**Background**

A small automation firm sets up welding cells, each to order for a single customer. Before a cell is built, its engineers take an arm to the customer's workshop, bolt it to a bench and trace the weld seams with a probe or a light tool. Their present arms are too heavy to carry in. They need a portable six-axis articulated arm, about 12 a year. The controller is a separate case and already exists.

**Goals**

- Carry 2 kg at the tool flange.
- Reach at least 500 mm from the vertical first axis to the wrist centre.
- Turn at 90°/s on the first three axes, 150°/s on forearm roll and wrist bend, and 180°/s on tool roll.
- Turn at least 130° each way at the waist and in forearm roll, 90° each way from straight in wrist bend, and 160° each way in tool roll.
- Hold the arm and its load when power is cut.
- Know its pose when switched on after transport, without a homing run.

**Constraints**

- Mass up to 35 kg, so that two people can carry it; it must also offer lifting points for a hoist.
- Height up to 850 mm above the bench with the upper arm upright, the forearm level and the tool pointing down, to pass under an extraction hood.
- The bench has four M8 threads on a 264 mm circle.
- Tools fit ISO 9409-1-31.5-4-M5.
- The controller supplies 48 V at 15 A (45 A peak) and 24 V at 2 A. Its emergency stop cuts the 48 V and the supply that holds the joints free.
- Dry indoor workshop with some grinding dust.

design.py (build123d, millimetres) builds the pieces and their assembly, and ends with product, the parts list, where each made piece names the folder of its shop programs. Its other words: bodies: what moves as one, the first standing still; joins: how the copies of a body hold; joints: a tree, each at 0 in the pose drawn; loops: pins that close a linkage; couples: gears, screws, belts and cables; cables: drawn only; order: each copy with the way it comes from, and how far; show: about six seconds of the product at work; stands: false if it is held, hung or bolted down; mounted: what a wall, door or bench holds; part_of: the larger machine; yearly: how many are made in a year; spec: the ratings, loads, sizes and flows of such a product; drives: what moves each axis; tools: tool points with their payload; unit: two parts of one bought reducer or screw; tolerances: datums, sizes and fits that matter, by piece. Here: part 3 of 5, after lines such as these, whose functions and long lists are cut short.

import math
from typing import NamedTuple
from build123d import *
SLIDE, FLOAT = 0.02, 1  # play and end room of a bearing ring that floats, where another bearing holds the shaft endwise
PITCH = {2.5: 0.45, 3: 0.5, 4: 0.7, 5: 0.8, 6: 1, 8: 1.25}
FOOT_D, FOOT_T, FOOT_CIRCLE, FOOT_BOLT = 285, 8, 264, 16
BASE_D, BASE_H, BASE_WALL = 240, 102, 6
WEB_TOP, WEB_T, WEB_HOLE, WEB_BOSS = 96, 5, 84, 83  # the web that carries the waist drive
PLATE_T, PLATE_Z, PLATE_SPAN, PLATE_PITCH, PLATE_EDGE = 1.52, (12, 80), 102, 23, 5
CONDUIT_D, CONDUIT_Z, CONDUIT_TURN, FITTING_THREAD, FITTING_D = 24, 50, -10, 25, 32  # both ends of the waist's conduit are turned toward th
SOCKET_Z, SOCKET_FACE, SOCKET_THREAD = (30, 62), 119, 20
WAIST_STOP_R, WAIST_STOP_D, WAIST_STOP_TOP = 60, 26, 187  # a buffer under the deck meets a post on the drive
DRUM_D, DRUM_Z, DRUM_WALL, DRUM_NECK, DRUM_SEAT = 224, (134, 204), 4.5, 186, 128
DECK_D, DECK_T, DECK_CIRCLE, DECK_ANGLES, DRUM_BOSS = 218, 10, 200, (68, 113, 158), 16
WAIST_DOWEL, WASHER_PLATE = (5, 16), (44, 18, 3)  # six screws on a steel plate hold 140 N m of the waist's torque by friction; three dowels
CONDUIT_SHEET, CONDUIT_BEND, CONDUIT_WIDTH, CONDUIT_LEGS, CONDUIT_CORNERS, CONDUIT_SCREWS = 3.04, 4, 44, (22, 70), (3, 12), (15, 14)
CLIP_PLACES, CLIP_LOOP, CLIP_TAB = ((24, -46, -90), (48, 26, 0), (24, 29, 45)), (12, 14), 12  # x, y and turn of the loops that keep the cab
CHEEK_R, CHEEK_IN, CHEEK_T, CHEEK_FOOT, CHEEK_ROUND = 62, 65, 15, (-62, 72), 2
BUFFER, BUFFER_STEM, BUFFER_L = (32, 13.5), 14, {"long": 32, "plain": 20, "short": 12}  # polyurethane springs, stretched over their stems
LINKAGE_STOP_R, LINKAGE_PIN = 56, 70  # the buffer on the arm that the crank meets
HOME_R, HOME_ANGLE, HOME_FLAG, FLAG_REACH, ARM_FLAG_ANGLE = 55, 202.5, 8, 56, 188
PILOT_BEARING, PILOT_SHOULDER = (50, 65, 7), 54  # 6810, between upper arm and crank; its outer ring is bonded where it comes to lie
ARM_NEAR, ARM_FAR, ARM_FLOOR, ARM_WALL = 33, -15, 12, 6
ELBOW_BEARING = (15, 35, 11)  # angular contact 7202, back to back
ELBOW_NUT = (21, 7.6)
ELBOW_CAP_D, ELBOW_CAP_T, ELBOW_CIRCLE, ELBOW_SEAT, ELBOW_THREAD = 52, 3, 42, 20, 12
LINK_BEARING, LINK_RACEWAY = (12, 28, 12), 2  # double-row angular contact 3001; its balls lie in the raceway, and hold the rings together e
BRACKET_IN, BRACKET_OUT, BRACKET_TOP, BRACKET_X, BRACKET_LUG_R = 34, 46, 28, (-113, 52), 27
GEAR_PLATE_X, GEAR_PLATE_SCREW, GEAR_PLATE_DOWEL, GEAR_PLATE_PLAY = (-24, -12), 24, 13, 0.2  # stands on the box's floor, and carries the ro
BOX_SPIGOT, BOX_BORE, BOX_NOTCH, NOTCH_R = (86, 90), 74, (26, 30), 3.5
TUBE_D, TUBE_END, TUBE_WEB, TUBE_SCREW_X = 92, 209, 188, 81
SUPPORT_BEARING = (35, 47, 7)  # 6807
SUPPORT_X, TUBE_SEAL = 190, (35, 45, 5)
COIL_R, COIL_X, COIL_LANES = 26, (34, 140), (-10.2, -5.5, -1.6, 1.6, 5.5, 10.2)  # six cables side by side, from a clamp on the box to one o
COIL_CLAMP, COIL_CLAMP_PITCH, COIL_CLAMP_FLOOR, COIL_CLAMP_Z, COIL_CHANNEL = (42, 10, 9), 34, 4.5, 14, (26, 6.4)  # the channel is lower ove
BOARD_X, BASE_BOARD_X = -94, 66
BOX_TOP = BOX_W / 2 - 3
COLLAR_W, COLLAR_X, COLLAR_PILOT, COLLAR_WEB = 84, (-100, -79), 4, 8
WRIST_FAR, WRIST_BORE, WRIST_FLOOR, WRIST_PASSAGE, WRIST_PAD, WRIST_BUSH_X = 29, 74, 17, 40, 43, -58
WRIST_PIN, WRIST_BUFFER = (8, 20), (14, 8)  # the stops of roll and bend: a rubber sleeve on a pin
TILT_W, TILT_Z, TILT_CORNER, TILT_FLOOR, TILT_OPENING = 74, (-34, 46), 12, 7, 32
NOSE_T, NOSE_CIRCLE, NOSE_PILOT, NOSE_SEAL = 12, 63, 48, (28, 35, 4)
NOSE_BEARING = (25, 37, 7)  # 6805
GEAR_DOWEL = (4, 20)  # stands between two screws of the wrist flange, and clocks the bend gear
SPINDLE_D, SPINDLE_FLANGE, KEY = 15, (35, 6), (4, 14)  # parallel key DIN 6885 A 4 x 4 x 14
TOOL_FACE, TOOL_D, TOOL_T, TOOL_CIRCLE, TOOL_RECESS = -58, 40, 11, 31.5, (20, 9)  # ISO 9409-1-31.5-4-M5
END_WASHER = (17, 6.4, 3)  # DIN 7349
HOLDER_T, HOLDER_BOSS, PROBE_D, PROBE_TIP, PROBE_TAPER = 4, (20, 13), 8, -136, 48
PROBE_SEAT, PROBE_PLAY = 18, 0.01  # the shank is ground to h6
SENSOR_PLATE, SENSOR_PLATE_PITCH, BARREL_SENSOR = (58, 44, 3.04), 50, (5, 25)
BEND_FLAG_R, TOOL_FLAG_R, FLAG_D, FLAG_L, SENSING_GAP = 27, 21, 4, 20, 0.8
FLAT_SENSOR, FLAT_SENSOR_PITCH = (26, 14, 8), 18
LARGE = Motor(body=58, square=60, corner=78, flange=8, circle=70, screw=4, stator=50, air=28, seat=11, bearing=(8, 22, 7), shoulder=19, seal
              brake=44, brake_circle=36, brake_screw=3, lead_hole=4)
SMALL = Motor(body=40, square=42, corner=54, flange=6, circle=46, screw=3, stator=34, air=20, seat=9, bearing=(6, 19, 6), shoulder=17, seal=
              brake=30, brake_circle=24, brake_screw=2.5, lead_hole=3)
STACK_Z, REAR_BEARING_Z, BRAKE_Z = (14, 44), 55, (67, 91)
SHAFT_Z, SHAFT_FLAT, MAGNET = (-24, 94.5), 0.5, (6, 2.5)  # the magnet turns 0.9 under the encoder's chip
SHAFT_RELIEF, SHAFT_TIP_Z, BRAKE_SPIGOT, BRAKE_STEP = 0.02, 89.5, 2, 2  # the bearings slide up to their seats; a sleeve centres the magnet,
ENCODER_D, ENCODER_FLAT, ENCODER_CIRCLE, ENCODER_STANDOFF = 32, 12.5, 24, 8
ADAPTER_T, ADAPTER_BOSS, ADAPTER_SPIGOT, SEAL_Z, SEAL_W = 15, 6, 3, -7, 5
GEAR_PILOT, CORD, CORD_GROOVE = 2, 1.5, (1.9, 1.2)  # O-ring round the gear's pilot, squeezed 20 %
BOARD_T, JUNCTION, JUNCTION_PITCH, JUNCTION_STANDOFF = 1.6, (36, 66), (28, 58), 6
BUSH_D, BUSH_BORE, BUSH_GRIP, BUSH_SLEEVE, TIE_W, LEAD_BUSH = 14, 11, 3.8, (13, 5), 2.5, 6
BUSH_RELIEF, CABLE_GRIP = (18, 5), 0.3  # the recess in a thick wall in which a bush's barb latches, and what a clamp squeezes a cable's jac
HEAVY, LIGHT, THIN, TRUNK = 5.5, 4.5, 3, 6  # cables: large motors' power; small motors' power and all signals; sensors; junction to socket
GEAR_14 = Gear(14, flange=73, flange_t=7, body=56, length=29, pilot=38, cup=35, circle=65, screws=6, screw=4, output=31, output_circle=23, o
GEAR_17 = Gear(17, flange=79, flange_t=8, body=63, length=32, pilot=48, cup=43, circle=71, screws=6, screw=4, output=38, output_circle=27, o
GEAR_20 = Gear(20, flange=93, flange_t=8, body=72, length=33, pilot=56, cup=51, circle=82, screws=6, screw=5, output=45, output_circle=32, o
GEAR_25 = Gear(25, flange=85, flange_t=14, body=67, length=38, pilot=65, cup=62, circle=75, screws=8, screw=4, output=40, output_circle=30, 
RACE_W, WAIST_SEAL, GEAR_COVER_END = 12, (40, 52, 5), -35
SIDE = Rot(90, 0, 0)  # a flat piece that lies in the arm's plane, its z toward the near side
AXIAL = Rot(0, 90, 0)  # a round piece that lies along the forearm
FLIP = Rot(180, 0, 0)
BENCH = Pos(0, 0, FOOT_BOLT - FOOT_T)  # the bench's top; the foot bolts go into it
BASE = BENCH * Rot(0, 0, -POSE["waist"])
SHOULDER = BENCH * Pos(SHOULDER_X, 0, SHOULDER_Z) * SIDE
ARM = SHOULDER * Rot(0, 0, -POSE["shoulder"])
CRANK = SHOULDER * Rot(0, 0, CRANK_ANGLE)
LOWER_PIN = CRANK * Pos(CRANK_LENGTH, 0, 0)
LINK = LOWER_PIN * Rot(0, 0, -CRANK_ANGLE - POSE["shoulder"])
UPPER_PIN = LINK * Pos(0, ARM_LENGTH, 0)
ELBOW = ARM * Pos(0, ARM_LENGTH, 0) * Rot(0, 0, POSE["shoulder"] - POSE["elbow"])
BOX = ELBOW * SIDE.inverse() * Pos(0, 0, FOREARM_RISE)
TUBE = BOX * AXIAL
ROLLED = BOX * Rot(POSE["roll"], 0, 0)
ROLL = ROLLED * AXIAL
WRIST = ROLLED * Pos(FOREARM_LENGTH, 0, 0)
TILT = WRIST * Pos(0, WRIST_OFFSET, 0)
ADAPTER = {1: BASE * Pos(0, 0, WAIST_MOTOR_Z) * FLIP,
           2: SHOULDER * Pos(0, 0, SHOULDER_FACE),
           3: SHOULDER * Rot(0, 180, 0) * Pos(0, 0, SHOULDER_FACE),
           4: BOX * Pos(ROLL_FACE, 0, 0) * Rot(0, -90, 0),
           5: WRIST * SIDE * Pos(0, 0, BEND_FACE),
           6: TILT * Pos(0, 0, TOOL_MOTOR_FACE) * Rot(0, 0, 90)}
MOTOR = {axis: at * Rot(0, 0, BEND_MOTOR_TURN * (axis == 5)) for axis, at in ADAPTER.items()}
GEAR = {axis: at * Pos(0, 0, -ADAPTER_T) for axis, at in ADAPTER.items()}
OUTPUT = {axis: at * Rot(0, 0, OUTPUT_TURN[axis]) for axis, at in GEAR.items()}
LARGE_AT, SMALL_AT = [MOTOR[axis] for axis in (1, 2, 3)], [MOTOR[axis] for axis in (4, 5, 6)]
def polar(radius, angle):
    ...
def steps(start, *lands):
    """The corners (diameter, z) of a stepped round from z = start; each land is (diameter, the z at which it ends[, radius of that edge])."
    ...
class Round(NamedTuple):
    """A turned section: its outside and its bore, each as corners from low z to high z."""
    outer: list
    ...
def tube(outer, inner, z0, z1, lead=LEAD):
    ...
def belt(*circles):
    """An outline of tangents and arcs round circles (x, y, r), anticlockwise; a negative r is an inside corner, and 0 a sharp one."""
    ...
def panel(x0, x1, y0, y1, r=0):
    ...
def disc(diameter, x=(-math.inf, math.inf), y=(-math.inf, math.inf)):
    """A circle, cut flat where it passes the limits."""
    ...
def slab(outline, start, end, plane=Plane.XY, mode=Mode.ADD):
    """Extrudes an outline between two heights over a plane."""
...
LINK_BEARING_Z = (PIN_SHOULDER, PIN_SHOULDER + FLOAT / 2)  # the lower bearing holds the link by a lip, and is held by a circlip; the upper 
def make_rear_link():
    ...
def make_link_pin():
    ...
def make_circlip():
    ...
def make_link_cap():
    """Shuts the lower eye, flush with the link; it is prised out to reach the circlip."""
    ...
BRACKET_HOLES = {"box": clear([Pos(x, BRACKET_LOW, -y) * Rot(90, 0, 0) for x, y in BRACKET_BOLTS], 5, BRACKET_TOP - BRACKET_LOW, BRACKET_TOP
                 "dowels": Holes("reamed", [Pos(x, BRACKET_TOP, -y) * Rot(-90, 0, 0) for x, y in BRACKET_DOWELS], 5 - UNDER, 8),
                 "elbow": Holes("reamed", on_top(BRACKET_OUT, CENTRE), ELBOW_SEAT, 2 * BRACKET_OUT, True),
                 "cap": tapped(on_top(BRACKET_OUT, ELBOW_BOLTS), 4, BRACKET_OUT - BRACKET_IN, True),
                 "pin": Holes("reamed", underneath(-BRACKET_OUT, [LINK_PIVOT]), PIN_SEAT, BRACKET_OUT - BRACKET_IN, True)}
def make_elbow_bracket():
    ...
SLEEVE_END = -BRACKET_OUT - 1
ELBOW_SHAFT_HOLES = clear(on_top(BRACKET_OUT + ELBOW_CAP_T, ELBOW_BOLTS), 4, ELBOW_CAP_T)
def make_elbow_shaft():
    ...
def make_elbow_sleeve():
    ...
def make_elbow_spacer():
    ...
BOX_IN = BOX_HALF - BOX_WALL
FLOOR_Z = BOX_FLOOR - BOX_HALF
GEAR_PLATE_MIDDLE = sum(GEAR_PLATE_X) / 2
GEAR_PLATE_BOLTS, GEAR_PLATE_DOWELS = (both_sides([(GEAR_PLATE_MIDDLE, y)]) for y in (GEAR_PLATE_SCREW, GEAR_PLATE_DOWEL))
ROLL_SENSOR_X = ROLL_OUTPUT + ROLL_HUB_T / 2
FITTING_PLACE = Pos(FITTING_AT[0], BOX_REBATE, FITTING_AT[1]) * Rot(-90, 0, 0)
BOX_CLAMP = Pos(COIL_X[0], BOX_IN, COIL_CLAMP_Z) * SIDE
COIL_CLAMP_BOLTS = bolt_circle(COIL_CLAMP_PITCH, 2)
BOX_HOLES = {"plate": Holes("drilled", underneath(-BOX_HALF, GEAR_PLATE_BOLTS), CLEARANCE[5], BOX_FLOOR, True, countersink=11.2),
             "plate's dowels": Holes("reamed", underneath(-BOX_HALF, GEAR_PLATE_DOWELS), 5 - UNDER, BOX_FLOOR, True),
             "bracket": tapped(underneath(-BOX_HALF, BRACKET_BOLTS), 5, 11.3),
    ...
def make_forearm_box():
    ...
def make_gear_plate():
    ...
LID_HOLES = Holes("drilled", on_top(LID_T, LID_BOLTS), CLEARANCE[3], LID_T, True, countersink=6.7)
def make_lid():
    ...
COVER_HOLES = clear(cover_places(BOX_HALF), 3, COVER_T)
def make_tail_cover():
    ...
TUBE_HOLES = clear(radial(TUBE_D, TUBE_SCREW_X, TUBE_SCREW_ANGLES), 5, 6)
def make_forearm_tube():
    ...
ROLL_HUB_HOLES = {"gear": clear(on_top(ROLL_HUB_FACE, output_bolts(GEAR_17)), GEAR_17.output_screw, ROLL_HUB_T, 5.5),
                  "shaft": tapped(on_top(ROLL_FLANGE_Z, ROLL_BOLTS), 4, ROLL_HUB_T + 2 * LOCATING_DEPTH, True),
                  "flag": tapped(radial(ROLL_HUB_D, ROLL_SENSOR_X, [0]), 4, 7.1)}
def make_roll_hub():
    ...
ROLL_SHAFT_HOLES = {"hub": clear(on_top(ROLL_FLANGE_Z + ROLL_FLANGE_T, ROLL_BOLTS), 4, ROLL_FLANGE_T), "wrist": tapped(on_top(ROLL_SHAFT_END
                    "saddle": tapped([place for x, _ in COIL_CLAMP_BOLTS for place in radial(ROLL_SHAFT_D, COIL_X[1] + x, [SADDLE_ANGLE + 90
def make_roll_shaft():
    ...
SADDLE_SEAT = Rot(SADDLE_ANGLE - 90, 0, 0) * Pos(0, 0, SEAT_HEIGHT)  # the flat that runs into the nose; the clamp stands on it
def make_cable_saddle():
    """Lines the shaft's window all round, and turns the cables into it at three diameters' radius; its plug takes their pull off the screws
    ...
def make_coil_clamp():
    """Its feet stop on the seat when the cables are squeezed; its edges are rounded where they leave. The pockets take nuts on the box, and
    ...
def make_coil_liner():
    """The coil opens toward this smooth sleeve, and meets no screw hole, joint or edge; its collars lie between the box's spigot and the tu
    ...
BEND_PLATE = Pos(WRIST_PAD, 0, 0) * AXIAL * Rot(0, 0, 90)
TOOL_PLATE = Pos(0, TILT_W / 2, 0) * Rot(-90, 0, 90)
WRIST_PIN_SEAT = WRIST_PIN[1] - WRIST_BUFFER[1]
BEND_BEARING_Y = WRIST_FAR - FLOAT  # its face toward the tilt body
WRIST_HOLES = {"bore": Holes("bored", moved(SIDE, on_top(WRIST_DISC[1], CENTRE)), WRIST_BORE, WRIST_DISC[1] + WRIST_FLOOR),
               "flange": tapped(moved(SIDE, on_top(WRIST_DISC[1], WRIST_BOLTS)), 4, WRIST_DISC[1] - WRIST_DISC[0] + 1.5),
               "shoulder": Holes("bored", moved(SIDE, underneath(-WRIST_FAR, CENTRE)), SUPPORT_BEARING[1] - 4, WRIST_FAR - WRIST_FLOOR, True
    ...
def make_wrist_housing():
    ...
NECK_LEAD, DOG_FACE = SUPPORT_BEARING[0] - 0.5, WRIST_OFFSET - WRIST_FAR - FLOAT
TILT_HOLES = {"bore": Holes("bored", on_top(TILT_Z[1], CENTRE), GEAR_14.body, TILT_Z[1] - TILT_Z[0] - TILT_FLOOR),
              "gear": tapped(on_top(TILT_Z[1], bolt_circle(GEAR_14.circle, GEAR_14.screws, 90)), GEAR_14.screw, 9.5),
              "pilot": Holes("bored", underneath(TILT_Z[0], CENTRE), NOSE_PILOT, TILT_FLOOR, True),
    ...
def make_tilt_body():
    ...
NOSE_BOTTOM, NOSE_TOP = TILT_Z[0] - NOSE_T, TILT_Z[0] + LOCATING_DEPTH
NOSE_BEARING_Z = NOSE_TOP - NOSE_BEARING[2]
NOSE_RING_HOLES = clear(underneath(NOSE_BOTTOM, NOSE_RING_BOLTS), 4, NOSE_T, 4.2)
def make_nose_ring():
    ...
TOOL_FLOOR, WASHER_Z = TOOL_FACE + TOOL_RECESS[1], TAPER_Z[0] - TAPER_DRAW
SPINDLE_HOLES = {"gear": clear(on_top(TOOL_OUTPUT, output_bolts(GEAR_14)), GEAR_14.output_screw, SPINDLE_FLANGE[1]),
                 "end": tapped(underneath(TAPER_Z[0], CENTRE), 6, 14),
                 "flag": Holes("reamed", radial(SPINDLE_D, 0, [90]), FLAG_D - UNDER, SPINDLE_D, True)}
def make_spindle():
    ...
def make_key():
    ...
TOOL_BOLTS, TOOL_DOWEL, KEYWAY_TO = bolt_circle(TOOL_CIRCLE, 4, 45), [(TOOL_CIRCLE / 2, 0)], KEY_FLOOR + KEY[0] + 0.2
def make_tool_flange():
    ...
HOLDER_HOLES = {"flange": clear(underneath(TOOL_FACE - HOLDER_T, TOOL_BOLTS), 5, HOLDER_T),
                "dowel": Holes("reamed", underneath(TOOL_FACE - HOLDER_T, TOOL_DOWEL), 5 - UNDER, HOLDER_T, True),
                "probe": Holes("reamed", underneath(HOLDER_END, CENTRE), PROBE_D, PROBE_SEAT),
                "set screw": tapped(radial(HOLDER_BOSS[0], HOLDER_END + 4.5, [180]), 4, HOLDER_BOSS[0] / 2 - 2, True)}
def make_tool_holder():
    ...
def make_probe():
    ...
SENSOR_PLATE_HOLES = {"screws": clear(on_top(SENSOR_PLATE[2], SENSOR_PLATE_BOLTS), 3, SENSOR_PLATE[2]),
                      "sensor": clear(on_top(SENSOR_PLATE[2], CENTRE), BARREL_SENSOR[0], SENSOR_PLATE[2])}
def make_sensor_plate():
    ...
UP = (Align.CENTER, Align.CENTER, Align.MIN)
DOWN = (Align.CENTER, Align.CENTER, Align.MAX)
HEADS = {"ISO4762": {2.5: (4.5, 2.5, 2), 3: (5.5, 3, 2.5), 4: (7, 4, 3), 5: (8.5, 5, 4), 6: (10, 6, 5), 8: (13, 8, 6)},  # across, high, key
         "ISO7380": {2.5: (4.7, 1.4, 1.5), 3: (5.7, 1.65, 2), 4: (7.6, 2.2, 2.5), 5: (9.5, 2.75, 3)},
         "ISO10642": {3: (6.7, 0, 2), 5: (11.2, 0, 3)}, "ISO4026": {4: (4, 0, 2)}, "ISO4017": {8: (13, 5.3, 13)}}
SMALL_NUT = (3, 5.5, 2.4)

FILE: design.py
INNER_RING = {LARGE.bearing: 12.5, SMALL.bearing: 10.2, LINK_BEARING: 17, NOSE_BEARING: 28.8, SUPPORT_BEARING: 38.8, ELBOW_BEARING: 22, PILOT_BEARING: 54.7}


def hexagon(across):
    return belt(*[(*polar(across / math.sqrt(3), 60 * k), 0) for k in range(6)])


def make_screw(standard, d, length):
    across, high, key = HEADS[standard][d]
    head = {"ISO4762": [(d, 0), (across, 0), (across, 0.9 * high), (0.9 * across, high)],
            "ISO7380": [(d, 0), (across, 0), (across, 0.15 * high), (0.9 * across, 0.4 * high), (0.7 * across, 0.75 * high), (0.42 * across, high)],
            "ISO10642": [(d, (d - across) / 2), (across, 0)]}.get(standard, [(d, 0)])
    with BuildPart() as screw:
        revolve(Round([(0.77 * d, -length), (d, 0.12 * d - length), *head], lead=0).sketch(), Axis.Z)
        if standard == "ISO4017":
            slab(hexagon(key), 0, high)
        else:
            slab(hexagon(key), high - 0.4 * d, high, mode=Mode.SUBTRACT)
    return screw.part


def make_nut(d, across, high):
    with BuildPart() as nut:
        slab(hexagon(across), 0, high)
        Cylinder(d / 2, high, align=UP, mode=Mode.SUBTRACT)
    return nut.part


def make_pin(d, length, lead=0.1):
    with BuildPart() as pin:
        revolve(Round(steps(0, (d, length)), lead=lead * d).sketch(), Axis.Z)
    return pin.part


def make_inner_ring(bearing, raceway=0):
    land, (bore, _, width) = INNER_RING[bearing], bearing
    with BuildPart() as ring:
        revolve(tube(land, bore, 0, width, 0.3).sketch(), Axis.Z)
        if raceway:
            revolve(tube(land + 1, land - raceway, width / 4, 3 * width / 4, 0).sketch(), Axis.Z, mode=Mode.SUBTRACT)
    return ring.part


def make_outer_ring(bearing, raceway=0):
    """With its balls and seals."""
    bore, (_, outside, width) = INNER_RING[bearing] + 0.1, bearing
    rim = outside - (bore - bearing[0]) * 0.7
    with BuildPart() as ring:
        revolve(Round(steps(0, (outside, width)), steps(0, (rim, 0.3), (bore, width - 0.3), (rim, width)), 0.3).sketch(), Axis.Z)
        if raceway:
            revolve(tube(bore + 1, bore - raceway, (width + SLIDE) / 4, (3 * width - SLIDE) / 4, 0).sketch(), Axis.Z)
    return ring.part


def make_lip_seal(shaft, outside, width):
    with BuildPart() as seal:
        revolve(Round(steps(0, (outside, width)), [(shaft + 2, 0), (shaft, width / 2), (shaft, width / 2 + 0.5), (shaft + 2, width)], 0.3).sketch(), Axis.Z)
    return seal.part


def make_o_ring(bore):
    with BuildPart() as ring:
        Torus((bore + CORD) / 2, CORD / 2)
    return ring.part


STUD = 6


def make_standoff(d, length):
    with BuildPart() as standoff:
        slab(hexagon(d + 2), 0, length)
        Cylinder(d / 2, STUD - 1, align=DOWN)
        drill(tapped(on_top(length, CENTRE), d, length - 1, True))
    return standoff.part


def make_slotted_nut():
    across, high = ELBOW_NUT
    with BuildPart() as nut:
        revolve(tube(across, ELBOW_THREAD, 0, high).sketch(), Axis.Z)
        with PolarLocations(across / 2, 4):
            Box(3, 3, high, align=UP, mode=Mode.SUBTRACT)
    return nut.part


FLAT_SENSOR_HOLES = clear(on_top(FLAT_SENSOR[2], bolt_circle(FLAT_SENSOR_PITCH, 2)), 3, FLAT_SENSOR[2], 3.5)


def make_flat_sensor():
    length, width, high = FLAT_SENSOR
    with BuildPart() as sensor:
        slab(panel(-length / 2, length / 2, -width / 2, width / 2, 2), 0, high)
        drill(FLAT_SENSOR_HOLES)
    return sensor.part


SQUEEZE = 0.1  # by which a rubber part is larger than its hole
NOTCH_LANES = {"inner": (33, 36, LIGHT), "outer": (38, 34, LIGHT), "inner top": (30, 41, THIN), "outer top": (37, 41, THIN)}


def make_bush():
    """A barb holds it in; a tie draws its sleeve onto the cables."""
    with BuildPart() as bush:
        revolve(Round([(BUSH_D - 1, -5), (BUSH_D + 0.8, -BUSH_GRIP, 0), (BUSH_D + SQUEEZE, -BUSH_GRIP), (BUSH_D + SQUEEZE, 0), *steps(0, (BUSH_D + 3, 1.5), BUSH_SLEEVE)],
                      steps(-5, (BUSH_BORE, BUSH_SLEEVE[1])), 0).sketch(), Axis.Z)
    return bush.part


def make_tie(inside=BUSH_SLEEVE[0] - SQUEEZE, low=BUSH_SLEEVE[1] - TIE_W - 0.5):
    with BuildPart() as tie:
        revolve(tube(inside + 2, inside, low, low + TIE_W, 0).sketch(), Axis.Z)
        slab(panel(-2, 2, inside / 2 + 0.3, inside / 2 + 3), low, low + TIE_W)
    return tie.part


def make_lead_bush(wall):
    with BuildPart() as bush:
        revolve(Round(steps(-wall - 1, (LEAD_BUSH + 2, -wall), (LEAD_BUSH + SQUEEZE, 0), (LEAD_BUSH + 3, 1.5)), steps(-wall - 1, (THIN, 1.5))).sketch(), Axis.Z)
    return bush.part


def make_cable_clip():
    """A P-clip about its screw; the loop lies toward -x."""
    inside, outside = CLIP_LOOP
    with BuildPart() as clip:
        slab(Pos(-CLIP_TAB, outside / 2) * disc(outside), -4, 4, Plane.XZ)
        slab(panel(-CLIP_TAB, 3.5, -4, 4), 0, outside - inside)
        slab(Pos(-CLIP_TAB, outside / 2) * disc(inside), -4, 4, Plane.XZ, Mode.SUBTRACT)
        drill(clear(on_top(outside - inside, CENTRE), 3, outside - inside))
    return clip.part


def make_notch_entry():
    """Two ears straddle the gear plate; the lid holds it down."""
    half = (GEAR_PLATE_X[1] - GEAR_PLATE_X[0]) / 2
    with BuildPart() as entry:
        slab(belt((BOX_NOTCH[0] + NOTCH_R, BOX_NOTCH[1] + NOTCH_R, NOTCH_R), (BOX_IN, BOX_NOTCH[1], 0), (BOX_IN, BOX_TOP, 0), (BOX_NOTCH[0], BOX_TOP, 0)), -5, 5, Plane.YZ)
        slab(panel(BOX_NOTCH[0] - 2, BOX_IN, BOX_NOTCH[1] + 5, BOX_TOP), -8, 8, Plane.YZ)
        slab(panel(0, BOX_NOTCH[0], BOX_NOTCH[1], BOX_TOP), -half, half, Plane.YZ, Mode.SUBTRACT)
        for y, z, d in NOTCH_LANES.values():
            slab(Pos(y, z) * disc(d), -8, 8, Plane.YZ, Mode.SUBTRACT)
    return entry.part


def make_buffer(kind):
    return make_ring(*BUFFER, 0, BUFFER_L[kind])


SOCKET_THREAD_L, FITTING_BORE, FITTING_SLEEVE, FITTING_BEND, FITTING_LEG = 8, 20, (29, 10), 20, 14
CLAMP_BORE, CLAMP_NUT, CLAMP_END, CLAMP_PITCH = 16.5, 9, 20, 27  # the saddle is drawn closed on its ten cables, which pack to 17.1
GLAND_INSERT, GLAND_END = (2, 12), 28
# Each cable's place, to the side and upward: in the saddle clamps of the waist's conduit and, with its diameter, in the glands of the arm's
WAIST_LANES = {"trunk": (0, -1), "roll": (-4.2, -4.7), "bend": (4.2, -4.7), "tool roll": (0, -6.3), "shoulder power": (-5.8, 0), "elbow power": (5.8, 0),
               "shoulder signal": (-2.3, 5.9), "elbow signal": (2.3, 5.9), "shoulder home": (-5.6, 4.3), "elbow home": (5.6, 4.3)}
GLAND_LANES = {"trunk": (0, 4.4, TRUNK), "roll": (-4.6, -0.7, LIGHT), "bend": (4.6, -0.7, LIGHT), "tool roll": (0, -4.8, LIGHT)}

def make_socket(*rings):
    """rings: (circle, pins) round the centre pin."""
    with BuildPart() as socket:
        revolve(Round(steps(-SOCKET_THREAD_L, (SOCKET_THREAD, 0), (23, 22)), steps(-SOCKET_THREAD_L, (0, 10), (19, 22))).sketch(), Axis.Z)
        slab(hexagon(23.5), 0, 4)
        with Locations(*on_top(10, CENTRE + [pin for ring in rings for pin in bolt_circle(*ring)])):
            Cylinder(0.5, 8, align=UP)
        slab(panel(-1, 1, 8.5, 10), 10, 21)  # the key
    return socket.part


def make_straight_fitting():
    with BuildPart() as fitting:
        revolve(Round(steps(-10, (FITTING_THREAD, 0), (FITTING_D, 3), FITTING_SLEEVE), steps(-10, (FITTING_BORE, FITTING_SLEEVE[1]))).sketch(), Axis.Z)
    return fitting.part


def make_cable_clamp():
    """The fitting's lock nut; two screws draw its rubber-lined saddle onto the cables."""
    with BuildPart() as clamp:
        revolve(Round(steps(0, (FITTING_D, CLAMP_NUT + 2), (CLAMP_BORE + 6, CLAMP_END))).sketch(), Axis.Z)
        slab(panel(-CLAMP_PITCH / 2 - 4, CLAMP_PITCH / 2 + 4, -4, 4, 1), CLAMP_NUT + 2, CLAMP_END)
        for x, _ in bolt_circle(CLAMP_PITCH, 2):
            slab(Pos(x, CLAMP_END - 4.5) * disc(5.5), -6.5, -4, Plane.XZ)
        revolve(Round([*steps(0, (FITTING_THREAD, CLAMP_NUT)), (FITTING_BORE, CLAMP_NUT), *steps(CLAMP_NUT + 3, (CLAMP_BORE, CLAMP_END - 1)), (CLAMP_BORE + 2, CLAMP_END)], lead=0).sketch(),
                Axis.Z, mode=Mode.SUBTRACT)
    return clamp.part


def gland_insert():
    """Rubber, with a hole for each cable; the gland's nut squeezes it onto them."""
    with BuildSketch() as insert:
        Circle(FITTING_BORE / 2)
        for side, out, d in GLAND_LANES.values():
            add(Pos(side, -out) * disc(d - CABLE_GRIP), mode=Mode.SUBTRACT)
    return insert.sketch


def gland_section(stud, end):
    return Round(steps(-stud, (FITTING_THREAD, 0), (FITTING_D, 4), (FITTING_SLEEVE[0], end)), steps(-stud, (FITTING_BORE, end)))


def make_conduit_gland():
    with BuildPart() as gland:
        revolve(gland_section(CHEEK_T, GLAND_END).sketch(), Axis.Z)
        slab(gland_insert(), GLAND_INSERT[0], GLAND_INSERT[1] - 1)
    return gland.part


def make_elbow_fitting():
    with BuildPart() as fitting:
        revolve(gland_section(STUD, GLAND_INSERT[1])._replace(lead=0).sketch(), Axis.Z)
        revolve(face_at(fitting, Axis.Z, GLAND_INSERT[1]), Axis((0, FITTING_BEND, GLAND_INSERT[1]), (-1, 0, 0)), 90)
        extrude(face_at(fitting, Axis.Y, FITTING_BEND), amount=FITTING_LEG)
        slab(gland_insert(), GLAND_INSERT[0], GLAND_INSERT[1] - 1)
    return fitting.part


def make_plug(width, length, thick):
    """A latched pair of nylon housings, as one."""
    with BuildPart() as plug:
        slab(panel(-width / 2, width / 2, -length / 2, 0, 2), 0, thick)
        slab(panel(1 - width / 2, width / 2 - 1, -2, length / 2, 2), 1, thick - 1)
        slab(panel(-2.5, 2.5, -5, 7), thick - 1, thick + 1.5)
    return plug.part


MOTOR_PLUG = (10, 26)


def make_motor_plug():
    across, length = MOTOR_PLUG
    with BuildPart() as plug:
        revolve(Round(steps(-length / 2, (across - 2, -5), (across, 5), (across - 2, length / 2))).sketch(), Axis.Z)
    return plug.part


# ---------------------------------------------------------------- Where the small parts sit
each = lambda frames, places: [frame * place for frame in frames for place in places]
raised = lambda frames, z: [frame * Pos(0, 0, z) for frame in frames]
SHOULDER_GEARS, SHOULDER_OUTPUTS = [GEAR[2], GEAR[3]], [OUTPUT[2], OUTPUT[3]]
PINS = [LOWER_PIN, UPPER_PIN]
PLATES = [BASE, BASE * Rot(0, 0, 180)]
JUNCTIONS = [BASE * Pos(BASE_BOARD_X, 0, WEB_BOSS - JUNCTION_STANDOFF) * FLIP, BOX * Pos(BOARD_X, 0, FLOOR_Z + JUNCTION_STANDOFF) * Rot(0, 0, 180)]
SENSOR_PLATES = [WRIST * BEND_PLATE, TILT * TOOL_PLATE]
FLAT_SENSORS = [ADAPTER[1] * Pos(WAIST_STOP_R, 0, -ADAPTER_T) * FLIP * Rot(0, 0, 90),
                SHOULDER * Rot(0, 0, HOME_ANGLE) * Pos(HOME_R, 0, CHEEK_IN) * FLIP * Rot(0, 0, 90),
                SHOULDER * Rot(0, 0, HOME_ANGLE) * Pos(HOME_R, 0, -CHEEK_IN) * Rot(0, 0, 90),
                BOX * Pos(ROLL_SENSOR_X, 0, FLOOR_Z) * Rot(0, 0, 90)]
BARREL_SENSORS = [SENSOR_PLATES[0] * Pos(0, 0, BEND_FLAG_R + SENSING_GAP - WRIST_PAD), SENSOR_PLATES[1] * Pos(0, 0, TOOL_FLAG_R + SENSING_GAP - TILT_W / 2)]
TIE = SHOULDER * Pos(*TIE_AT)
POST, FIXED_POST = BENCH * Pos(WAIST_STOP_R, 0), BASE * Pos(-WAIST_STOP_R, 0)
LINKAGE_STOP = ARM * Pos(0, LINKAGE_STOP_R, ARM_FAR - BUFFER_L["long"])
WRIST_STOPS = moved(WRIST, WRIST_HOLES["roll stop"].places + WRIST_HOLES["bend stops"].places)
CLIPS = moved(BENCH, DECK_CLIPS)
CHEEK_BUSHES = [SHOULDER * cheek_holes(side)["bush"].places[0] for side in (NEAR, FAR)]
BUSHES = each(LARGE_AT, cap_holes(LARGE)["outlet"].places) + each(SMALL_AT, cap_holes(SMALL)["outlet"].places) + CHEEK_BUSHES + moved(WRIST, WRIST_HOLES["bushes"].places)
BUNDLE_D = 9.6  # inside the two pale ties round the wrist's bundles
BUNDLE_TIES = moved(WRIST, [Pos(-45, 2.5, 64) * Rot(-10, 48, 0), Pos(-56, -0.5, -67.5) * Rot(-12, -17, 0) * FLIP])
SADDLE = ROLLED * Pos(COIL_X[1], 0, 0)
COIL_CLAMPS = [BOX * BOX_CLAMP, SADDLE * SADDLE_SEAT]
NOTCH_ENTRIES = [BOX * Pos(GEAR_PLATE_MIDDLE, 0, 0) * Rot(0, 0, turn) for turn in (0, 180)]
BASE_PLUGS = {"waist": BASE * Pos(-2.5, 59, 33) * SIDE,  # each motor's power cable unplugs in the base, and those of the wrist again in the forearm
              **{joint: BASE * Pos(-45, 52, z) * Rot(0, 0, 225) * Pos(0, y, 0) * AXIAL
                 for joint, y, z in (("shoulder", -5.5, 40), ("elbow", 5.5, 40), ("roll", -5.5, 51), ("bend", -5.5, 29), ("tool roll", 5.5, 29))}}
FOREARM_PLUGS = {joint: BOX * Pos(-109, y, 32) * Rot(0, -90, 0) for joint, y in (("roll", -12), ("bend", 0), ("tool roll", 12))}
HOME_FLAGS = [ARM * ARM_HOLES["flag"].places[0] * Pos(0, 0, -ARM_FLOOR), CRANK * CRANK_HOLES["flag"].places[0] * Pos(0, 0, FLAG_REACH - BRACKET_OUT) * FLIP]
ARM_FLAG_L, CRANK_FLAG_L = FLAG_REACH - ARM_NEAR + ARM_FLOOR, 20
CONDUIT_ELBOW, CONDUIT_GLAND = BOX * FITTING_PLACE, SHOULDER * cheek_holes(FAR)["gland"].places[0]
FITTINGS = [PLATES[1] * CONDUIT_HOLE.places[0], BENCH * CONDUIT_BRACKET * CONDUIT_BRACKET_HOLES["fitting"].places[0]]
FITTING_WALLS = (BASE_D / 2 + PLATE_T - math.sqrt((BASE_D / 2) ** 2 - (FITTING_D / 2) ** 2), CONDUIT_SHEET)
CABLE_CLAMPS = [fitting * Pos(0, 0, -wall) * FLIP * Rot(0, 0, turn) for fitting, wall, turn in zip(FITTINGS, FITTING_WALLS, (90, -90))]
SIGNAL_PLUG, POWER_PLUG, WRIST_PLUG, TOOL_PLUG = (18, 38, 14), (20, 24, 14), (26, 36, 16), (13, 22, 11)
PLUG_Y = CHEEK_IN + CHEEK_T + 13
SIGNAL_PLUGS = moved(BENCH, [Pos(-2, -PLUG_Y, 249) * SIDE, Pos(58, 135, 223)])
POWER_PLUGS = moved(BENCH, [Pos(-45, -PLUG_Y, 231) * SIDE * Rot(0, 0, -120), Pos(50, 135, 201)])
WRIST_PLUG_AT = WRIST * Pos(15, -158, SMALL.body / 2 + WRIST_PLUG[0] / 2) * SIDE * Rot(0, 0, 90)
TOOL_PLUG_AT = TILT * Pos(SMALL.body / 2 + TOOL_PLUG[1] / 2, TOOL_PLUG[2] / 2, 108) * SIDE * Rot(0, 0, 90)
seats_below = lambda holes, grip: [place * Pos(0, 0, -grip) * FLIP for place in holes.places]
PLAIN_17, PLAIN_14 = plain_adapter_holes(GEAR_17)["gear"], plain_adapter_holes(GEAR_14)["gear"]
wave_seats = lambda axes: [GEAR[axis] * Pos(0, 0, WAVE_HUB_END) * FLIP for axis in axes]

# Socket cap screws are class 12.9, the others 10.9 or 8.8. All go in with medium-strength threadlocker, which is listed as no join
SCREWS = {  # standard, thread, length, places
    "Large motor screw": ("ISO4762", 4, 16, each(LARGE_AT, housing_holes(LARGE)["flange"].seats)),
    "Small motor screw": ("ISO4762", 3, 12, each(SMALL_AT, housing_holes(SMALL)["flange"].seats)),
    "Large brake screw": ("ISO4762", 3, 30, each(LARGE_AT, on_top(BRAKE_Z[1], brake_bolts(LARGE)))),
    "Small brake screw": ("ISO4762", 2.5, 30, each(SMALL_AT, on_top(BRAKE_Z[1], brake_bolts(SMALL)))),
    "Large wave screw": ("ISO4762", 4, 10, wave_seats((1, 2, 3))),
    "Small wave screw": ("ISO4762", 3, 10, wave_seats((4, 5, 6))),
    "Encoder screw": ("ISO4762", 2.5, 6, each(MOTOR.values(), on_top(ENCODER_Z + BOARD_T, ENCODER_BOLTS))),
    "Cap screw": ("ISO7380", 2.5, 6, each(LARGE_AT, cap_holes(LARGE)["screws"].seats) + each(SMALL_AT, cap_holes(SMALL)["screws"].seats)),
    "Foot bolt": ("ISO4017", 8, FOOT_BOLT, moved(BASE, BASE_HOLES["foot"].seats)),
    "Plate screw": ("ISO7380", 3, 8, each(PLATES, PLATE_HOLES.seats)),
    "Junction screw": ("ISO4762", 3, 6, each(JUNCTIONS, on_top(BOARD_T, JUNCTION_BOLTS))),
    "Pedestal screw": ("ISO4762", 5, 70, moved(ADAPTER[1], WAIST_ADAPTER_HOLES["pedestal"].seats)),
    "Gear cover screw": ("ISO4762", 4, 30, moved(GEAR[1], GEAR_COVER_HOLES.seats)),
    "Ring screw": ("ISO4762", 8, 20, moved(BASE, WAIST_RING_HOLES.seats)),
    "Drum screw": ("ISO4762", 5, 20, moved(BENCH, DRUM_HOLES["hub"].seats)),
    "Deck screw": ("ISO4762", 6, 16, moved(BENCH, DECK_HOLES["drum"].seats)),
    "Waist output screw": ("ISO4762", 6, 20, moved(BENCH * Pos(0, 0, DRUM_Z[1]), WASHER_HOLES.seats)),
    "Conduit bracket screw": ("ISO4762", 4, 10, moved(BENCH * CONDUIT_BRACKET, CONDUIT_BRACKET_HOLES["screws"].seats)),
    "Cheek screw": ("ISO4762", 6, 20, moved(BENCH, seats_below(DECK_HOLES["cheeks"], DECK_T))),
    "Shoulder flange screw": ("ISO4762", 4, 20, each([ADAPTER[2], ADAPTER[3]], SHOULDER_FLANGE_HOLES["cheek"].seats)),
    "Shoulder gear screw": ("ISO4762", 5, 16, each(SHOULDER_GEARS, underneath(-GEAR_20.flange_t, gear_bolts(GEAR_20)))),
    "Arm screw": ("ISO4762", 6, 25, moved(ARM, ARM_HOLES["gear"].seats)),
    "Crank screw": ("ISO4762", 6, 25, moved(CRANK, CRANK_HUB_HOLES.seats)),
    "Tie screw": ("ISO4762", 6, 16, moved(SHOULDER, cheek_holes(FAR)["tie's screw"].seats)),
    "Stop screw": ("ISO4762", 8, 25, moved(ADAPTER[1], WAIST_ADAPTER_HOLES["post"].seats) + moved(BENCH, DECK_HOLES["post"].seats)),
    "Clip screw": ("ISO4762", 3, 10, raised(CLIPS, CLIP_LOOP[1] - CLIP_LOOP[0])),
    "Sensor screw": ("ISO4762", 3, 10, each(FLAT_SENSORS, FLAT_SENSOR_HOLES.seats)),
    "Elbow screw": ("ISO4762", 4, 14, moved(ELBOW, ELBOW_SHAFT_HOLES.seats)),
    "Bracket screw": ("ISO4762", 5, 20, moved(ELBOW, BRACKET_HOLES["box"].seats)),
    "Gear plate screw": ("ISO10642", 5, 16, moved(BOX, BOX_HOLES["plate"].seats)),
    "Roll gear screw": ("ISO4762", 4, 35, moved(ADAPTER[4], PLAIN_17.seats)),
    "Roll hub screw": ("ISO4762", 5, 12, moved(ROLL, ROLL_HUB_HOLES["gear"].seats)),
    "Roll shaft screw": ("ISO4762", 4, 16, moved(ROLL, ROLL_SHAFT_HOLES["hub"].seats)),
    "Roll flag": ("ISO7380", 4, 6, moved(ROLL, ROLL_HUB_HOLES["flag"].places)),
    "Saddle screw": ("ISO4762", 3, 12, moved(COIL_CLAMPS[1], on_top(COIL_CLAMP_FLOOR, COIL_CLAMP_BOLTS))),
    "Coil clamp screw": ("ISO7380", 3, 16, moved(BOX, BOX_HOLES["clamp"].seats)),
    "Tube screw": ("ISO7380", 5, 8, moved(TUBE, TUBE_HOLES.seats)),
    "Lid screw": ("ISO10642", 3, 8, moved(BOX * Pos(0, 0, BOX_TOP), LID_HOLES.seats)),
    "Cover screw": ("ISO7380", 3, 8, moved(BOX, COVER_HOLES.seats)),
    "Collar screw": ("ISO4762", 4, 16, moved(WRIST, seats_below(WRIST_HOLES["shaft"], COLLAR_WEB))),
    "Wrist flange screw": ("ISO4762", 4, 20, moved(ADAPTER[5], WRIST_FLANGE_HOLES["housing"].seats)),
    "Bend gear screw": ("ISO4762", 4, 16, moved(ADAPTER[5], WRIST_FLANGE_HOLES["gear"].seats)),
    "Neck screw": ("ISO4762", 4, 60, moved(TILT, seats_below(TILT_HOLES["neck"], TILT_HOLES["neck"].depth))),
    "Bend flag": ("ISO4026", FLAG_D, FLAG_L, raised(moved(TILT, TILT_HOLES["flag"].places), BEND_FLAG_R - NECK_LEAD / 2)),
    "Tool gear screw": ("ISO4762", 4, 30, moved(ADAPTER[6], PLAIN_14.seats)),
    "Spindle screw": ("ISO4762", 4, 14, moved(TILT, seats_below(SPINDLE_HOLES["gear"], SPINDLE_FLANGE[1]))),
    "Nose screw": ("ISO4762", 4, 16, moved(TILT, NOSE_RING_HOLES.seats)),
    "End screw": ("ISO4762", 6, 16, [TILT * Pos(0, 0, WASHER_Z - END_WASHER[2]) * FLIP]),
    "Holder screw": ("ISO4762", 5, 12, moved(TILT, HOLDER_HOLES["flange"].seats)),
    "Probe set screw": ("ISO4026", 4, 6, raised(moved(TILT, HOLDER_HOLES["set screw"].places), -PROBE_PLAY / 2)),
    "Sensor plate screw": ("ISO7380", 3, 8, each(SENSOR_PLATES, SENSOR_PLATE_HOLES["screws"].seats)),
}


def copies(piece, places):
    return [place * piece for place in places]


def screws(name):
    return copies(make_screw(*SCREWS[name][:3]), SCREWS[name][3])


if __name__ == "__main__":
    assembly = Compound(children=[
        BASE * make_base(),  # Base-1
        PLATES[0] * make_base_plate(),  # Front plate-1
        PLATES[1] * make_base_plate(conduit=True),  # Rear plate-1
        BASE * make_waist_ring(),  # Waist ring-1
        BASE * make_pedestal(),  # Pedestal-1
        ADAPTER[1] * make_waist_adapter(),  # Waist adapter-1
        GEAR[1] * make_gear_cover(),  # Gear cover-1
        FIXED_POST * make_waist_stop(),  # Waist stop-1
        POST * make_buffer_post(),  # Buffer post-1
        BENCH * make_waist_hub(),  # Waist hub-1
        BENCH * make_turning_drum(),  # Turning drum-1
        BENCH * make_deck(),  # Deck-1
        BENCH * Pos(0, 0, DRUM_Z[1]) * make_washer_plate(),  # Washer plate-1
        BENCH * CONDUIT_BRACKET * make_conduit_bracket(),  # Conduit bracket-1
        SHOULDER * make_cheek(NEAR),  # Near cheek-1
        SHOULDER * make_cheek(FAR),  # Far cheek-1
        *copies(make_shoulder_flange(), [ADAPTER[2], ADAPTER[3]]),  # Shoulder flange
        TIE * make_tie_bar(),  # Tie bar-1
        ARM * make_upper_arm(),  # Upper arm-1
        CRANK * make_crank(),  # Crank-1
        CRANK * make_crank_hub(),  # Crank hub-1
        LINK * make_rear_link(),  # Rear link-1
        *copies(make_link_pin(), PINS),  # Link pin
        ELBOW * make_elbow_bracket(),  # Elbow bracket-1
        ELBOW * make_elbow_shaft(),  # Elbow shaft-1
        ELBOW * make_elbow_sleeve(),  # Elbow sleeve-1
        ELBOW * make_elbow_spacer(),  # Elbow spacer-1
        BOX * make_forearm_box(),  # Forearm box-1
        BOX * make_gear_plate(),  # Gear plate-1
        BOX * Pos(0, 0, BOX_TOP) * make_lid(),  # Lid-1
        BOX * make_tail_cover(),  # Tail cover-1
        TUBE * make_forearm_tube(),  # Forearm tube-1
        ADAPTER[4] * make_plain_adapter(GEAR_17),  # Roll adapter-1
        ROLL * make_roll_hub(),  # Roll hub-1
        ROLL * make_roll_shaft(),  # Roll shaft-1
        SADDLE * make_cable_saddle(),  # Cable saddle-1
        *copies(make_coil_clamp(), COIL_CLAMPS),  # Coil clamp
        TUBE * make_coil_liner(),  # Coil liner-1
        WRIST * make_wrist_housing(),  # Wrist housing-1
        ADAPTER[5] * make_wrist_flange(),  # Wrist flange-1
        TILT * make_tilt_body(),  # Tilt body-1
        ADAPTER[6] * make_plain_adapter(GEAR_14),  # Tool adapter-1
        TILT * make_nose_ring(),  # Nose ring-1
        TILT * make_spindle(),  # Spindle-1
        TILT * make_tool_flange(),  # Tool flange-1
        TILT * make_tool_holder(),  # Tool holder-1
        TILT * make_probe(),  # Probe-1
        *copies(make_sensor_plate(), SENSOR_PLATES),  # Sensor plate
        *copies(make_junction_board(), JUNCTIONS),  # Junction board
        *copies(make_encoder_board(), raised(MOTOR.values(), ENCODER_Z)),  # Encoder board
        *copies(make_motor_housing(LARGE), LARGE_AT),  # Large motor housing
        *copies(make_motor_cap(LARGE), LARGE_AT),  # Large motor cap
        *copies(make_rotor_shaft(LARGE), LARGE_AT),  # Large rotor shaft
        *copies(make_stator(LARGE), LARGE_AT),  # Large stator
        *copies(make_rotor(LARGE), LARGE_AT),  # Large rotor
        *copies(make_brake(LARGE), LARGE_AT),  # Large brake
        *copies(make_brake_hub(LARGE), LARGE_AT),  # Large brake hub
        *copies(make_brake_disc(LARGE), LARGE_AT),  # Large brake disc
        *copies(make_inner_ring(LARGE.bearing), each(LARGE_AT, [Pos(0, 0, ADAPTER_BOSS - LARGE.bearing[2]), Pos(0, 0, REAR_BEARING_Z)])),  # Large motor bearing inner ring
        *copies(make_outer_ring(LARGE.bearing), each(LARGE_AT, [Pos(0, 0, ADAPTER_BOSS - LARGE.bearing[2]), Pos(0, 0, REAR_BEARING_Z)])),  # Large motor bearing outer ring
        *copies(make_lip_seal(LARGE.bearing[0] - SHAFT_RELIEF, LARGE.seal, SEAL_W), raised(LARGE_AT, SEAL_Z)),  # Large shaft seal
        *copies(make_motor_housing(SMALL), SMALL_AT),  # Small motor housing
        *copies(make_motor_cap(SMALL), SMALL_AT),  # Small motor cap
        *copies(make_rotor_shaft(SMALL), SMALL_AT),  # Small rotor shaft
        *copies(make_stator(SMALL), SMALL_AT),  # Small stator
        *copies(make_rotor(SMALL), SMALL_AT),  # Small rotor
        *copies(make_brake(SMALL), SMALL_AT),  # Small brake
        *copies(make_brake_hub(SMALL), SMALL_AT),  # Small brake hub
        *copies(make_brake_disc(SMALL), SMALL_AT),  # Small brake disc
        *copies(make_inner_ring(SMALL.bearing), each(SMALL_AT, [Pos(0, 0, ADAPTER_BOSS - SMALL.bearing[2]), Pos(0, 0, REAR_BEARING_Z)])),  # Small motor bearing inner ring
        *copies(make_outer_ring(SMALL.bearing), each(SMALL_AT, [Pos(0, 0, ADAPTER_BOSS - SMALL.bearing[2]), Pos(0, 0, REAR_BEARING_Z)])),  # Small motor bearing outer ring
        *copies(make_lip_seal(SMALL.bearing[0] - SHAFT_RELIEF, SMALL.seal, SEAL_W), raised(SMALL_AT, SEAL_Z)),  # Small shaft seal
        *copies(make_pin(*MAGNET, 0.03), raised(MOTOR.values(), SHAFT_Z[1])),  # Encoder magnet
        *copies(make_magnet_sleeve(), MOTOR.values()),  # Magnet sleeve
        *copies(make_standoff(2.5, ENCODER_STANDOFF), each(MOTOR.values(), on_top(BRAKE_Z[1], ENCODER_BOLTS))),  # Encoder standoff
        *copies(make_standoff(3, JUNCTION_STANDOFF), each(JUNCTIONS, on_top(-JUNCTION_STANDOFF, JUNCTION_BOLTS))),  # Junction standoff
        GEAR[1] * make_circular_spline(GEAR_25),  # Waist circular spline-1
        OUTPUT[1] * make_flexspline(GEAR_25),  # Waist flexspline-1
        MOTOR[1] * Pos(0, 0, -ADAPTER_T) * make_wave_generator(GEAR_25, LARGE),  # Waist wave generator-1
        GEAR[1] * Pos(0, 0, CORD_GROOVE[1] / 2) * make_o_ring(GEAR_25.pilot),  # Waist O-ring-1
        GEAR[1] * Pos(0, 0, GEAR_COVER_END) * make_lip_seal(*WAIST_SEAL),  # Waist seal-1
        BENCH * make_waist_bearing_ring(outer=False),  # Waist bearing inner ring-1
        BENCH * make_waist_bearing_ring(outer=True),  # Waist bearing outer ring-1
        *copies(make_circular_spline(GEAR_20), SHOULDER_GEARS),  # Shoulder circular spline

        *copies(make_gear_outer_ring(GEAR_20), SHOULDER_GEARS),  # Shoulder output bearing outer ring
        *copies(make_gear_inner_ring(GEAR_20), SHOULDER_OUTPUTS),  # Shoulder output bearing inner ring
        *copies(make_flexspline(GEAR_20), SHOULDER_OUTPUTS),  # Shoulder flexspline
        *copies(make_wave_generator(GEAR_20, LARGE), SHOULDER_GEARS),  # Shoulder wave generator
        *copies(make_o_ring(GEAR_20.pilot), raised(SHOULDER_GEARS, CORD_GROOVE[1] / 2)),  # Shoulder O-ring
        GEAR[4] * make_circular_spline(GEAR_17),  # Roll circular spline-1
        GEAR[4] * make_gear_outer_ring(GEAR_17),  # Roll output bearing outer ring-1
        OUTPUT[4] * make_gear_inner_ring(GEAR_17),  # Roll output bearing inner ring-1
        OUTPUT[4] * make_flexspline(GEAR_17),  # Roll flexspline-1
        GEAR[4] * make_wave_generator(GEAR_17, SMALL),  # Roll wave generator-1
        GEAR[4] * Pos(0, 0, CORD_GROOVE[1] / 2) * make_o_ring(GEAR_17.pilot),  # Roll O-ring-1
        GEAR[5] * make_circular_spline(GEAR_14),  # Bend circular spline-1
        GEAR[5] * make_gear_outer_ring(GEAR_14),  # Bend output bearing outer ring-1
        OUTPUT[5] * make_gear_inner_ring(GEAR_14),  # Bend output bearing inner ring-1
        OUTPUT[5] * make_flexspline(GEAR_14),  # Bend flexspline-1
        MOTOR[5] * Pos(0, 0, -ADAPTER_T) * make_wave_generator(GEAR_14, SMALL),  # Bend wave generator-1
        GEAR[5] * Pos(0, 0, CORD_GROOVE[1] / 2) * make_o_ring(GEAR_14.pilot),  # Bend O-ring-1
        GEAR[6] * make_circular_spline(GEAR_14),  # Tool circular spline-1
        GEAR[6] * make_gear_outer_ring(GEAR_14),  # Tool output bearing outer ring-1
        OUTPUT[6] * make_gear_inner_ring(GEAR_14),  # Tool output bearing inner ring-1
        OUTPUT[6] * make_flexspline(GEAR_14),  # Tool flexspline-1
        GEAR[6] * make_wave_generator(GEAR_14, SMALL),  # Tool wave generator-1
        GEAR[6] * Pos(0, 0, CORD_GROOVE[1] / 2) * make_o_ring(GEAR_14.pilot),  # Tool O-ring-1
        CRANK * Pos(0, 0, ARM_FAR) * make_inner_ring(PILOT_BEARING),  # Pilot bearing inner ring-1
        ARM * Pos(0, 0, ARM_FAR) * make_outer_ring(PILOT_BEARING),  # Pilot bearing outer ring-1
        *copies(make_inner_ring(LINK_BEARING, LINK_RACEWAY), [pin * Pos(0, 0, z) for pin, z in zip(PINS, LINK_BEARING_Z)]),  # Link bearing inner ring
        *copies(make_outer_ring(LINK_BEARING, LINK_RACEWAY), [pin * Pos(0, 0, z) for pin, z in zip(PINS, LINK_BEARING_Z)]),  # Link bearing outer ring
        LOWER_PIN * make_circlip(),  # Circlip-1
        LOWER_PIN * make_link_cap(),  # Link cap-1
        *copies(make_inner_ring(ELBOW_BEARING), [ELBOW * Pos(0, 0, ARM_NEAR - ELBOW_BEARING[2]), ELBOW * Pos(0, 0, ARM_FAR)]),  # Elbow bearing inner ring
        *copies(make_outer_ring(ELBOW_BEARING), [ELBOW * Pos(0, 0, ARM_NEAR - ELBOW_BEARING[2]), ELBOW * Pos(0, 0, ARM_FAR)]),  # Elbow bearing outer ring
        ELBOW * Pos(0, 0, SLEEVE_END) * FLIP * make_slotted_nut(),  # Elbow nut-1
        *copies(make_inner_ring(SUPPORT_BEARING), [TUBE * Pos(0, 0, SUPPORT_X), WRIST * SIDE * Pos(0, 0, -BEND_BEARING_Y)]),  # Support bearing inner ring
        *copies(make_outer_ring(SUPPORT_BEARING), [TUBE * Pos(0, 0, SUPPORT_X), WRIST * SIDE * Pos(0, 0, -BEND_BEARING_Y)]),  # Support bearing outer ring
        TUBE * Pos(0, 0, TUBE_END - TUBE_SEAL[2]) * make_lip_seal(*TUBE_SEAL),  # Tube seal-1
        TILT * Pos(0, 0, NOSE_BEARING_Z) * make_inner_ring(NOSE_BEARING),  # Nose bearing inner ring-1
        TILT * Pos(0, 0, NOSE_BEARING_Z) * make_outer_ring(NOSE_BEARING),  # Nose bearing outer ring-1
        TILT * Pos(0, 0, NOSE_BOTTOM) * make_lip_seal(*NOSE_SEAL),  # Nose seal-1
        TILT * make_key(),  # Key-1
        TILT * Pos(0, 0, WASHER_Z) * make_ring(*END_WASHER[:2], -END_WASHER[2], 0, 0),  # End washer-1
        TILT * Pos(*TOOL_DOWEL[0], TOOL_FACE - HOLDER_T) * make_pin(5, 10),  # Tool dowel-1
        *copies(make_pin(6, 20), raised(moved(BENCH, DECK_HOLES["dowels"].places), -DECK_T)),  # Cheek dowel
        *copies(make_pin(*WAIST_DOWEL), raised(moved(BENCH, DECK_HOLES["gear's dowels"].places), -WAIST_DOWEL[1])),  # Waist dowel
        ADAPTER[5] * WRIST_FLANGE_HOLES["dowel"].places[0] * FLIP * make_pin(*GEAR_DOWEL),  # Bend gear dowel-1
        *copies(make_pin(5, 16), raised(moved(ELBOW, BRACKET_HOLES["dowels"].places), -8)),  # Bracket dowel
        *copies(make_pin(5, 12), raised(moved(BOX, underneath(FLOOR_Z, GEAR_PLATE_DOWELS)), -6)),  # Gear plate dowel
        HOME_FLAGS[0] * make_pin(HOME_FLAG, ARM_FLAG_L),  # Arm flag-1
        HOME_FLAGS[1] * make_pin(HOME_FLAG, CRANK_FLAG_L),  # Crank flag-1
        TILT * SPINDLE_HOLES["flag"].places[0] * Pos(0, 0, TOOL_FLAG_R - SPINDLE_D / 2) * FLIP * make_pin(FLAG_D, FLAG_L),  # Flag pin-1
        LINKAGE_STOP * make_pin(BUFFER_STEM, LINKAGE_PIN),  # Buffer pin-1
        LINKAGE_STOP * make_buffer("long"),  # Linkage buffer-1
        *copies(make_buffer("plain"), [POST * Pos(0, 0, BUFFER_POST_END), TIE * Pos(0, 0, TIE_BUFFERS[0])]),  # Buffer
        TIE * Pos(0, 0, TIE_BUFFERS[1]) * FLIP * make_buffer("short"),  # Crank buffer-1
        *copies(make_pin(*WRIST_PIN), raised(WRIST_STOPS, -WRIST_PIN_SEAT)),  # Wrist stop pin
        *copies(make_ring(WRIST_BUFFER[0], WRIST_PIN[0] - 3 * SQUEEZE, 0, WRIST_BUFFER[1]), WRIST_STOPS),  # Wrist buffer
        *copies(make_flat_sensor(), FLAT_SENSORS),  # Home sensor
        *copies(make_pin(*BARREL_SENSOR, 0.04), BARREL_SENSORS),  # Wrist home sensor
        *copies(make_nut(BARREL_SENSOR[0], 8, 2.5), each(SENSOR_PLATES, [FLIP, Pos(0, 0, SENSOR_PLATE[2])])),  # Sensor nut
        *copies(make_bush(), BUSHES),  # Cable bush
        *copies(make_tie(), BUSHES),  # Cable tie
        *copies(make_tie(BUNDLE_D, -TIE_W / 2), BUNDLE_TIES),  # Bundle tie
        BASE * BASE_HOLES["lead"].places[0] * make_lead_bush(WEB_TOP - WEB_BOSS),  # Web bush-1
        *copies(make_cable_clip(), CLIPS),  # Cable clip
        *copies(make_nut(*SMALL_NUT), [COIL_CLAMPS[0] * place * Rot(0, 0, 30) for place in on_top(COIL_CLAMP_FLOOR, COIL_CLAMP_BOLTS)]),  # Coil clamp nut
        *copies(make_notch_entry(), NOTCH_ENTRIES),  # Notch entry
        *copies(make_motor_plug(), [*BASE_PLUGS.values(), *FOREARM_PLUGS.values()]),  # Motor plug
        BASE * SOCKET_PLACES[0] * make_socket((6.5, 6), (13, 12)),  # Power socket-1
        BASE * SOCKET_PLACES[1] * make_socket((4.5, 6), (9, 12), (13.5, 18)),  # Signal socket-1
        BASE * Rot(0, 0, -90) * make_warning_label(),  # Warning label-1
        *copies(make_straight_fitting(), FITTINGS),  # Conduit fitting
        *copies(make_cable_clamp(), CABLE_CLAMPS),  # Cable clamp
        CONDUIT_GLAND * make_conduit_gland(),  # Conduit gland-1
        CONDUIT_ELBOW * make_elbow_fitting(),  # Conduit elbow-1
        *copies(make_plug(*SIGNAL_PLUG), SIGNAL_PLUGS),  # Signal plug
        *copies(make_plug(*POWER_PLUG), POWER_PLUGS),  # Power plug
        WRIST_PLUG_AT * make_plug(*WRIST_PLUG),  # Wrist plug-1
        TOOL_PLUG_AT * make_plug(*TOOL_PLUG),  # Tool plug-1
        *screws("Large motor screw"),  # Large motor screw
        *screws("Small motor screw"),  # Small motor screw
        *screws("Large brake screw"),  # Large brake screw
        *screws("Small brake screw"),  # Small brake screw
        *screws("Large wave screw"),  # Large wave screw
        *screws("Small wave screw"),  # Small wave screw
        *screws("Encoder screw"),  # Encoder screw
        *screws("Cap screw"),  # Cap screw
        *screws("Foot bolt"),  # Foot bolt
        *screws("Plate screw"),  # Plate screw
        *screws("Junction screw"),  # Junction screw
        *screws("Pedestal screw"),  # Pedestal screw
        *screws("Gear cover screw"),  # Gear cover screw
        *screws("Ring screw"),  # Ring screw
        *screws("Drum screw"),  # Drum screw
        *screws("Deck screw"),  # Deck screw
        *screws("Waist output screw"),  # Waist output screw
        *screws("Conduit bracket screw"),  # Conduit bracket screw
        *screws("Cheek screw"),  # Cheek screw
        *screws("Shoulder flange screw"),  # Shoulder flange screw
        *screws("Shoulder gear screw"),  # Shoulder gear screw
        *screws("Arm screw"),  # Arm screw
        *screws("Crank screw"),  # Crank screw
        *screws("Tie screw"),  # Tie screw
        *screws("Stop screw"),  # Stop screw
        *screws("Clip screw"),  # Clip screw
        *screws("Sensor screw"),  # Sensor screw
        *screws("Elbow screw"),  # Elbow screw
        *screws("Bracket screw"),  # Bracket screw
        *screws("Gear plate screw"),  # Gear plate screw
        *screws("Roll gear screw"),  # Roll gear screw
        *screws("Roll hub screw"),  # Roll hub screw
        *screws("Roll shaft screw"),  # Roll shaft screw
        *screws("Roll flag"),  # Roll flag
        *screws("Saddle screw"),  # Saddle screw
        *screws("Coil clamp screw"),  # Coil clamp screw
        *screws("Tube screw"),  # Tube screw
        *screws("Lid screw"),  # Lid screw
        *screws("Cover screw"),  # Cover screw
        *screws("Collar screw"),  # Collar screw
        *screws("Wrist flange screw"),  # Wrist flange screw
        *screws("Bend gear screw"),  # Bend gear screw
        *screws("Neck screw"),  # Neck screw
        *screws("Bend flag"),  # Bend flag
        *screws("Tool gear screw"),  # Tool gear screw
        *screws("Spindle screw"),  # Spindle screw
        *screws("Nose screw"),  # Nose screw
        *screws("End screw"),  # End screw
        *screws("Holder screw"),  # Holder screw
        *screws("Probe set screw"),  # Probe set screw
        *screws("Sensor plate screw"),  # Sensor plate screw
    ])


# ---------------------------------------------------------------- The product
def xyz(frame, point=(0, 0, 0)):
    return [round(v, 3) for v in (frame * Pos(*point)).position]


def way(frame, direction=(0, 0, 1)):
    return [round(v, 5) for v in (frame * Pos(*direction)).position - frame.position]


def named(piece, *numbers):
    return [f"{piece}-{number}" for number in numbers or (1,)]


def one(*pieces):
    return [f"{piece}-1" for piece in pieces]


def batch(piece, index, count):
    """The index-th set of count copies."""
    return named(piece, *range(index * count + 1, (index + 1) * count + 1))


def every(*pieces):
    return [name for piece in pieces for name in batch(piece, 0, len(SCREWS[piece][3]))]


def made(material, finish):
    return {"material": material, "finish": finish}


def bought(name, finish, material, grams=None, **more):
    return {"bought": name, "finish": finish, "material": material, **({"grams": grams} if grams else {}), **more}


def thread(male, d, start, end, pitch=None):
    return {"male": male, "d": d, "pitch": pitch or PITCH[d], "from": start, "to": end}


def threads_of(holes):
    return [thread(False, holes.d, xyz(place), xyz(place, (0, 0, -holes.depth))) for place in holes.places]


ALUMINIUM, WHITE = "aluminium 6061-T6", "#ecebe8 paint"
PAINTED, BARE = made(ALUMINIUM, WHITE), made(ALUMINIUM, "aluminium")
MADE = {"Base": made("aluminium A356", WHITE), "Turning drum": made("aluminium A356", WHITE),
        "Front plate": made("aluminium 5052-H32", "#a3aaa6 paint"), "Rear plate": made("aluminium 5052-H32", "#a3aaa6 paint"),
        "Lid": made("aluminium 5052-H32", WHITE), "Sensor plate": made("aluminium 5052-H32", WHITE), "Tail cover": made("PA12", WHITE),
        "Waist ring": made("steel C45", "nickel steel"), "Elbow shaft": made("alloy steel 42CrMo4", WHITE),
        "Tool flange": made("alloy steel 42CrMo4", "nickel steel"), "Probe": made("stainless steel 420", "stainless steel"),
        "Roll shaft": made("aluminium 7075-T6", "aluminium"), "Tie bar": made("aluminium 7075-T6", WHITE),
        "Encoder board": made("FR4", "green"), "Junction board": made("FR4", "green"),
        **dict.fromkeys(["Link pin", "Elbow sleeve", "Elbow spacer", "Spindle", "Buffer post"], made("alloy steel 42CrMo4", "blackened steel")),
        **dict.fromkeys(["Large rotor shaft", "Small rotor shaft", "Tool holder"], made("stainless steel 303", "stainless steel")),
        **dict.fromkeys(["Pedestal", "Waist adapter", "Gear cover", "Waist hub", "Roll adapter", "Roll hub", "Nose ring", "Waist stop", "Crank hub", "Gear plate", "Magnet sleeve"], BARE),
        **dict.fromkeys(["Deck", "Near cheek", "Far cheek", "Shoulder flange", "Upper arm", "Crank", "Rear link", "Elbow bracket", "Forearm box", "Forearm tube", "Wrist housing", "Wrist flange",
                         "Tilt body", "Tool adapter", "Large motor housing", "Large motor cap", "Small motor housing", "Small motor cap"], PAINTED),
        "Washer plate": made("alloy steel 42CrMo4", "blackened steel"), "Conduit bracket": made("aluminium 5052-H32", WHITE),
        **dict.fromkeys(["Cable saddle", "Coil clamp", "Coil liner"], made("PA12", "white plastic"))}


def motor_parts(size, m, watts, torque, bearing, grams):
    kit = f"frameless servo motor kit {m.stator} mm, 48 V {watts} W, {torque} N m at 3000 rpm"
    brake = f"spring-applied brake {m.brake} mm, 24 V {watts // 20} W, {round(2 * torque, 1)} N m"
    return {f"{size} stator": bought(kit, "copper", "steel", grams[0]), f"{size} rotor": bought(kit, "dark grey steel", "steel", grams[1]),
            f"{size} brake": bought(brake, "zinc steel", "steel", grams[2], threads=threads_of(tapped(on_top(BRAKE_Z[1], ENCODER_BOLTS), 2.5, 7))),
            f"{size} brake disc": bought(brake, "dark grey steel", "steel", grams[3]), f"{size} brake hub": bought(brake, "steel", "steel", grams[4]),
            f"{size} motor bearing inner ring": {"bought": f"BEARING {bearing}"}, f"{size} motor bearing outer ring": {"bought": f"BEARING {bearing}"},
            f"{size} shaft seal": bought(f"radial shaft seal {m.bearing[0]} x {m.seal} x {SEAL_W}", "black rubber", "rubber NBR", 2)}
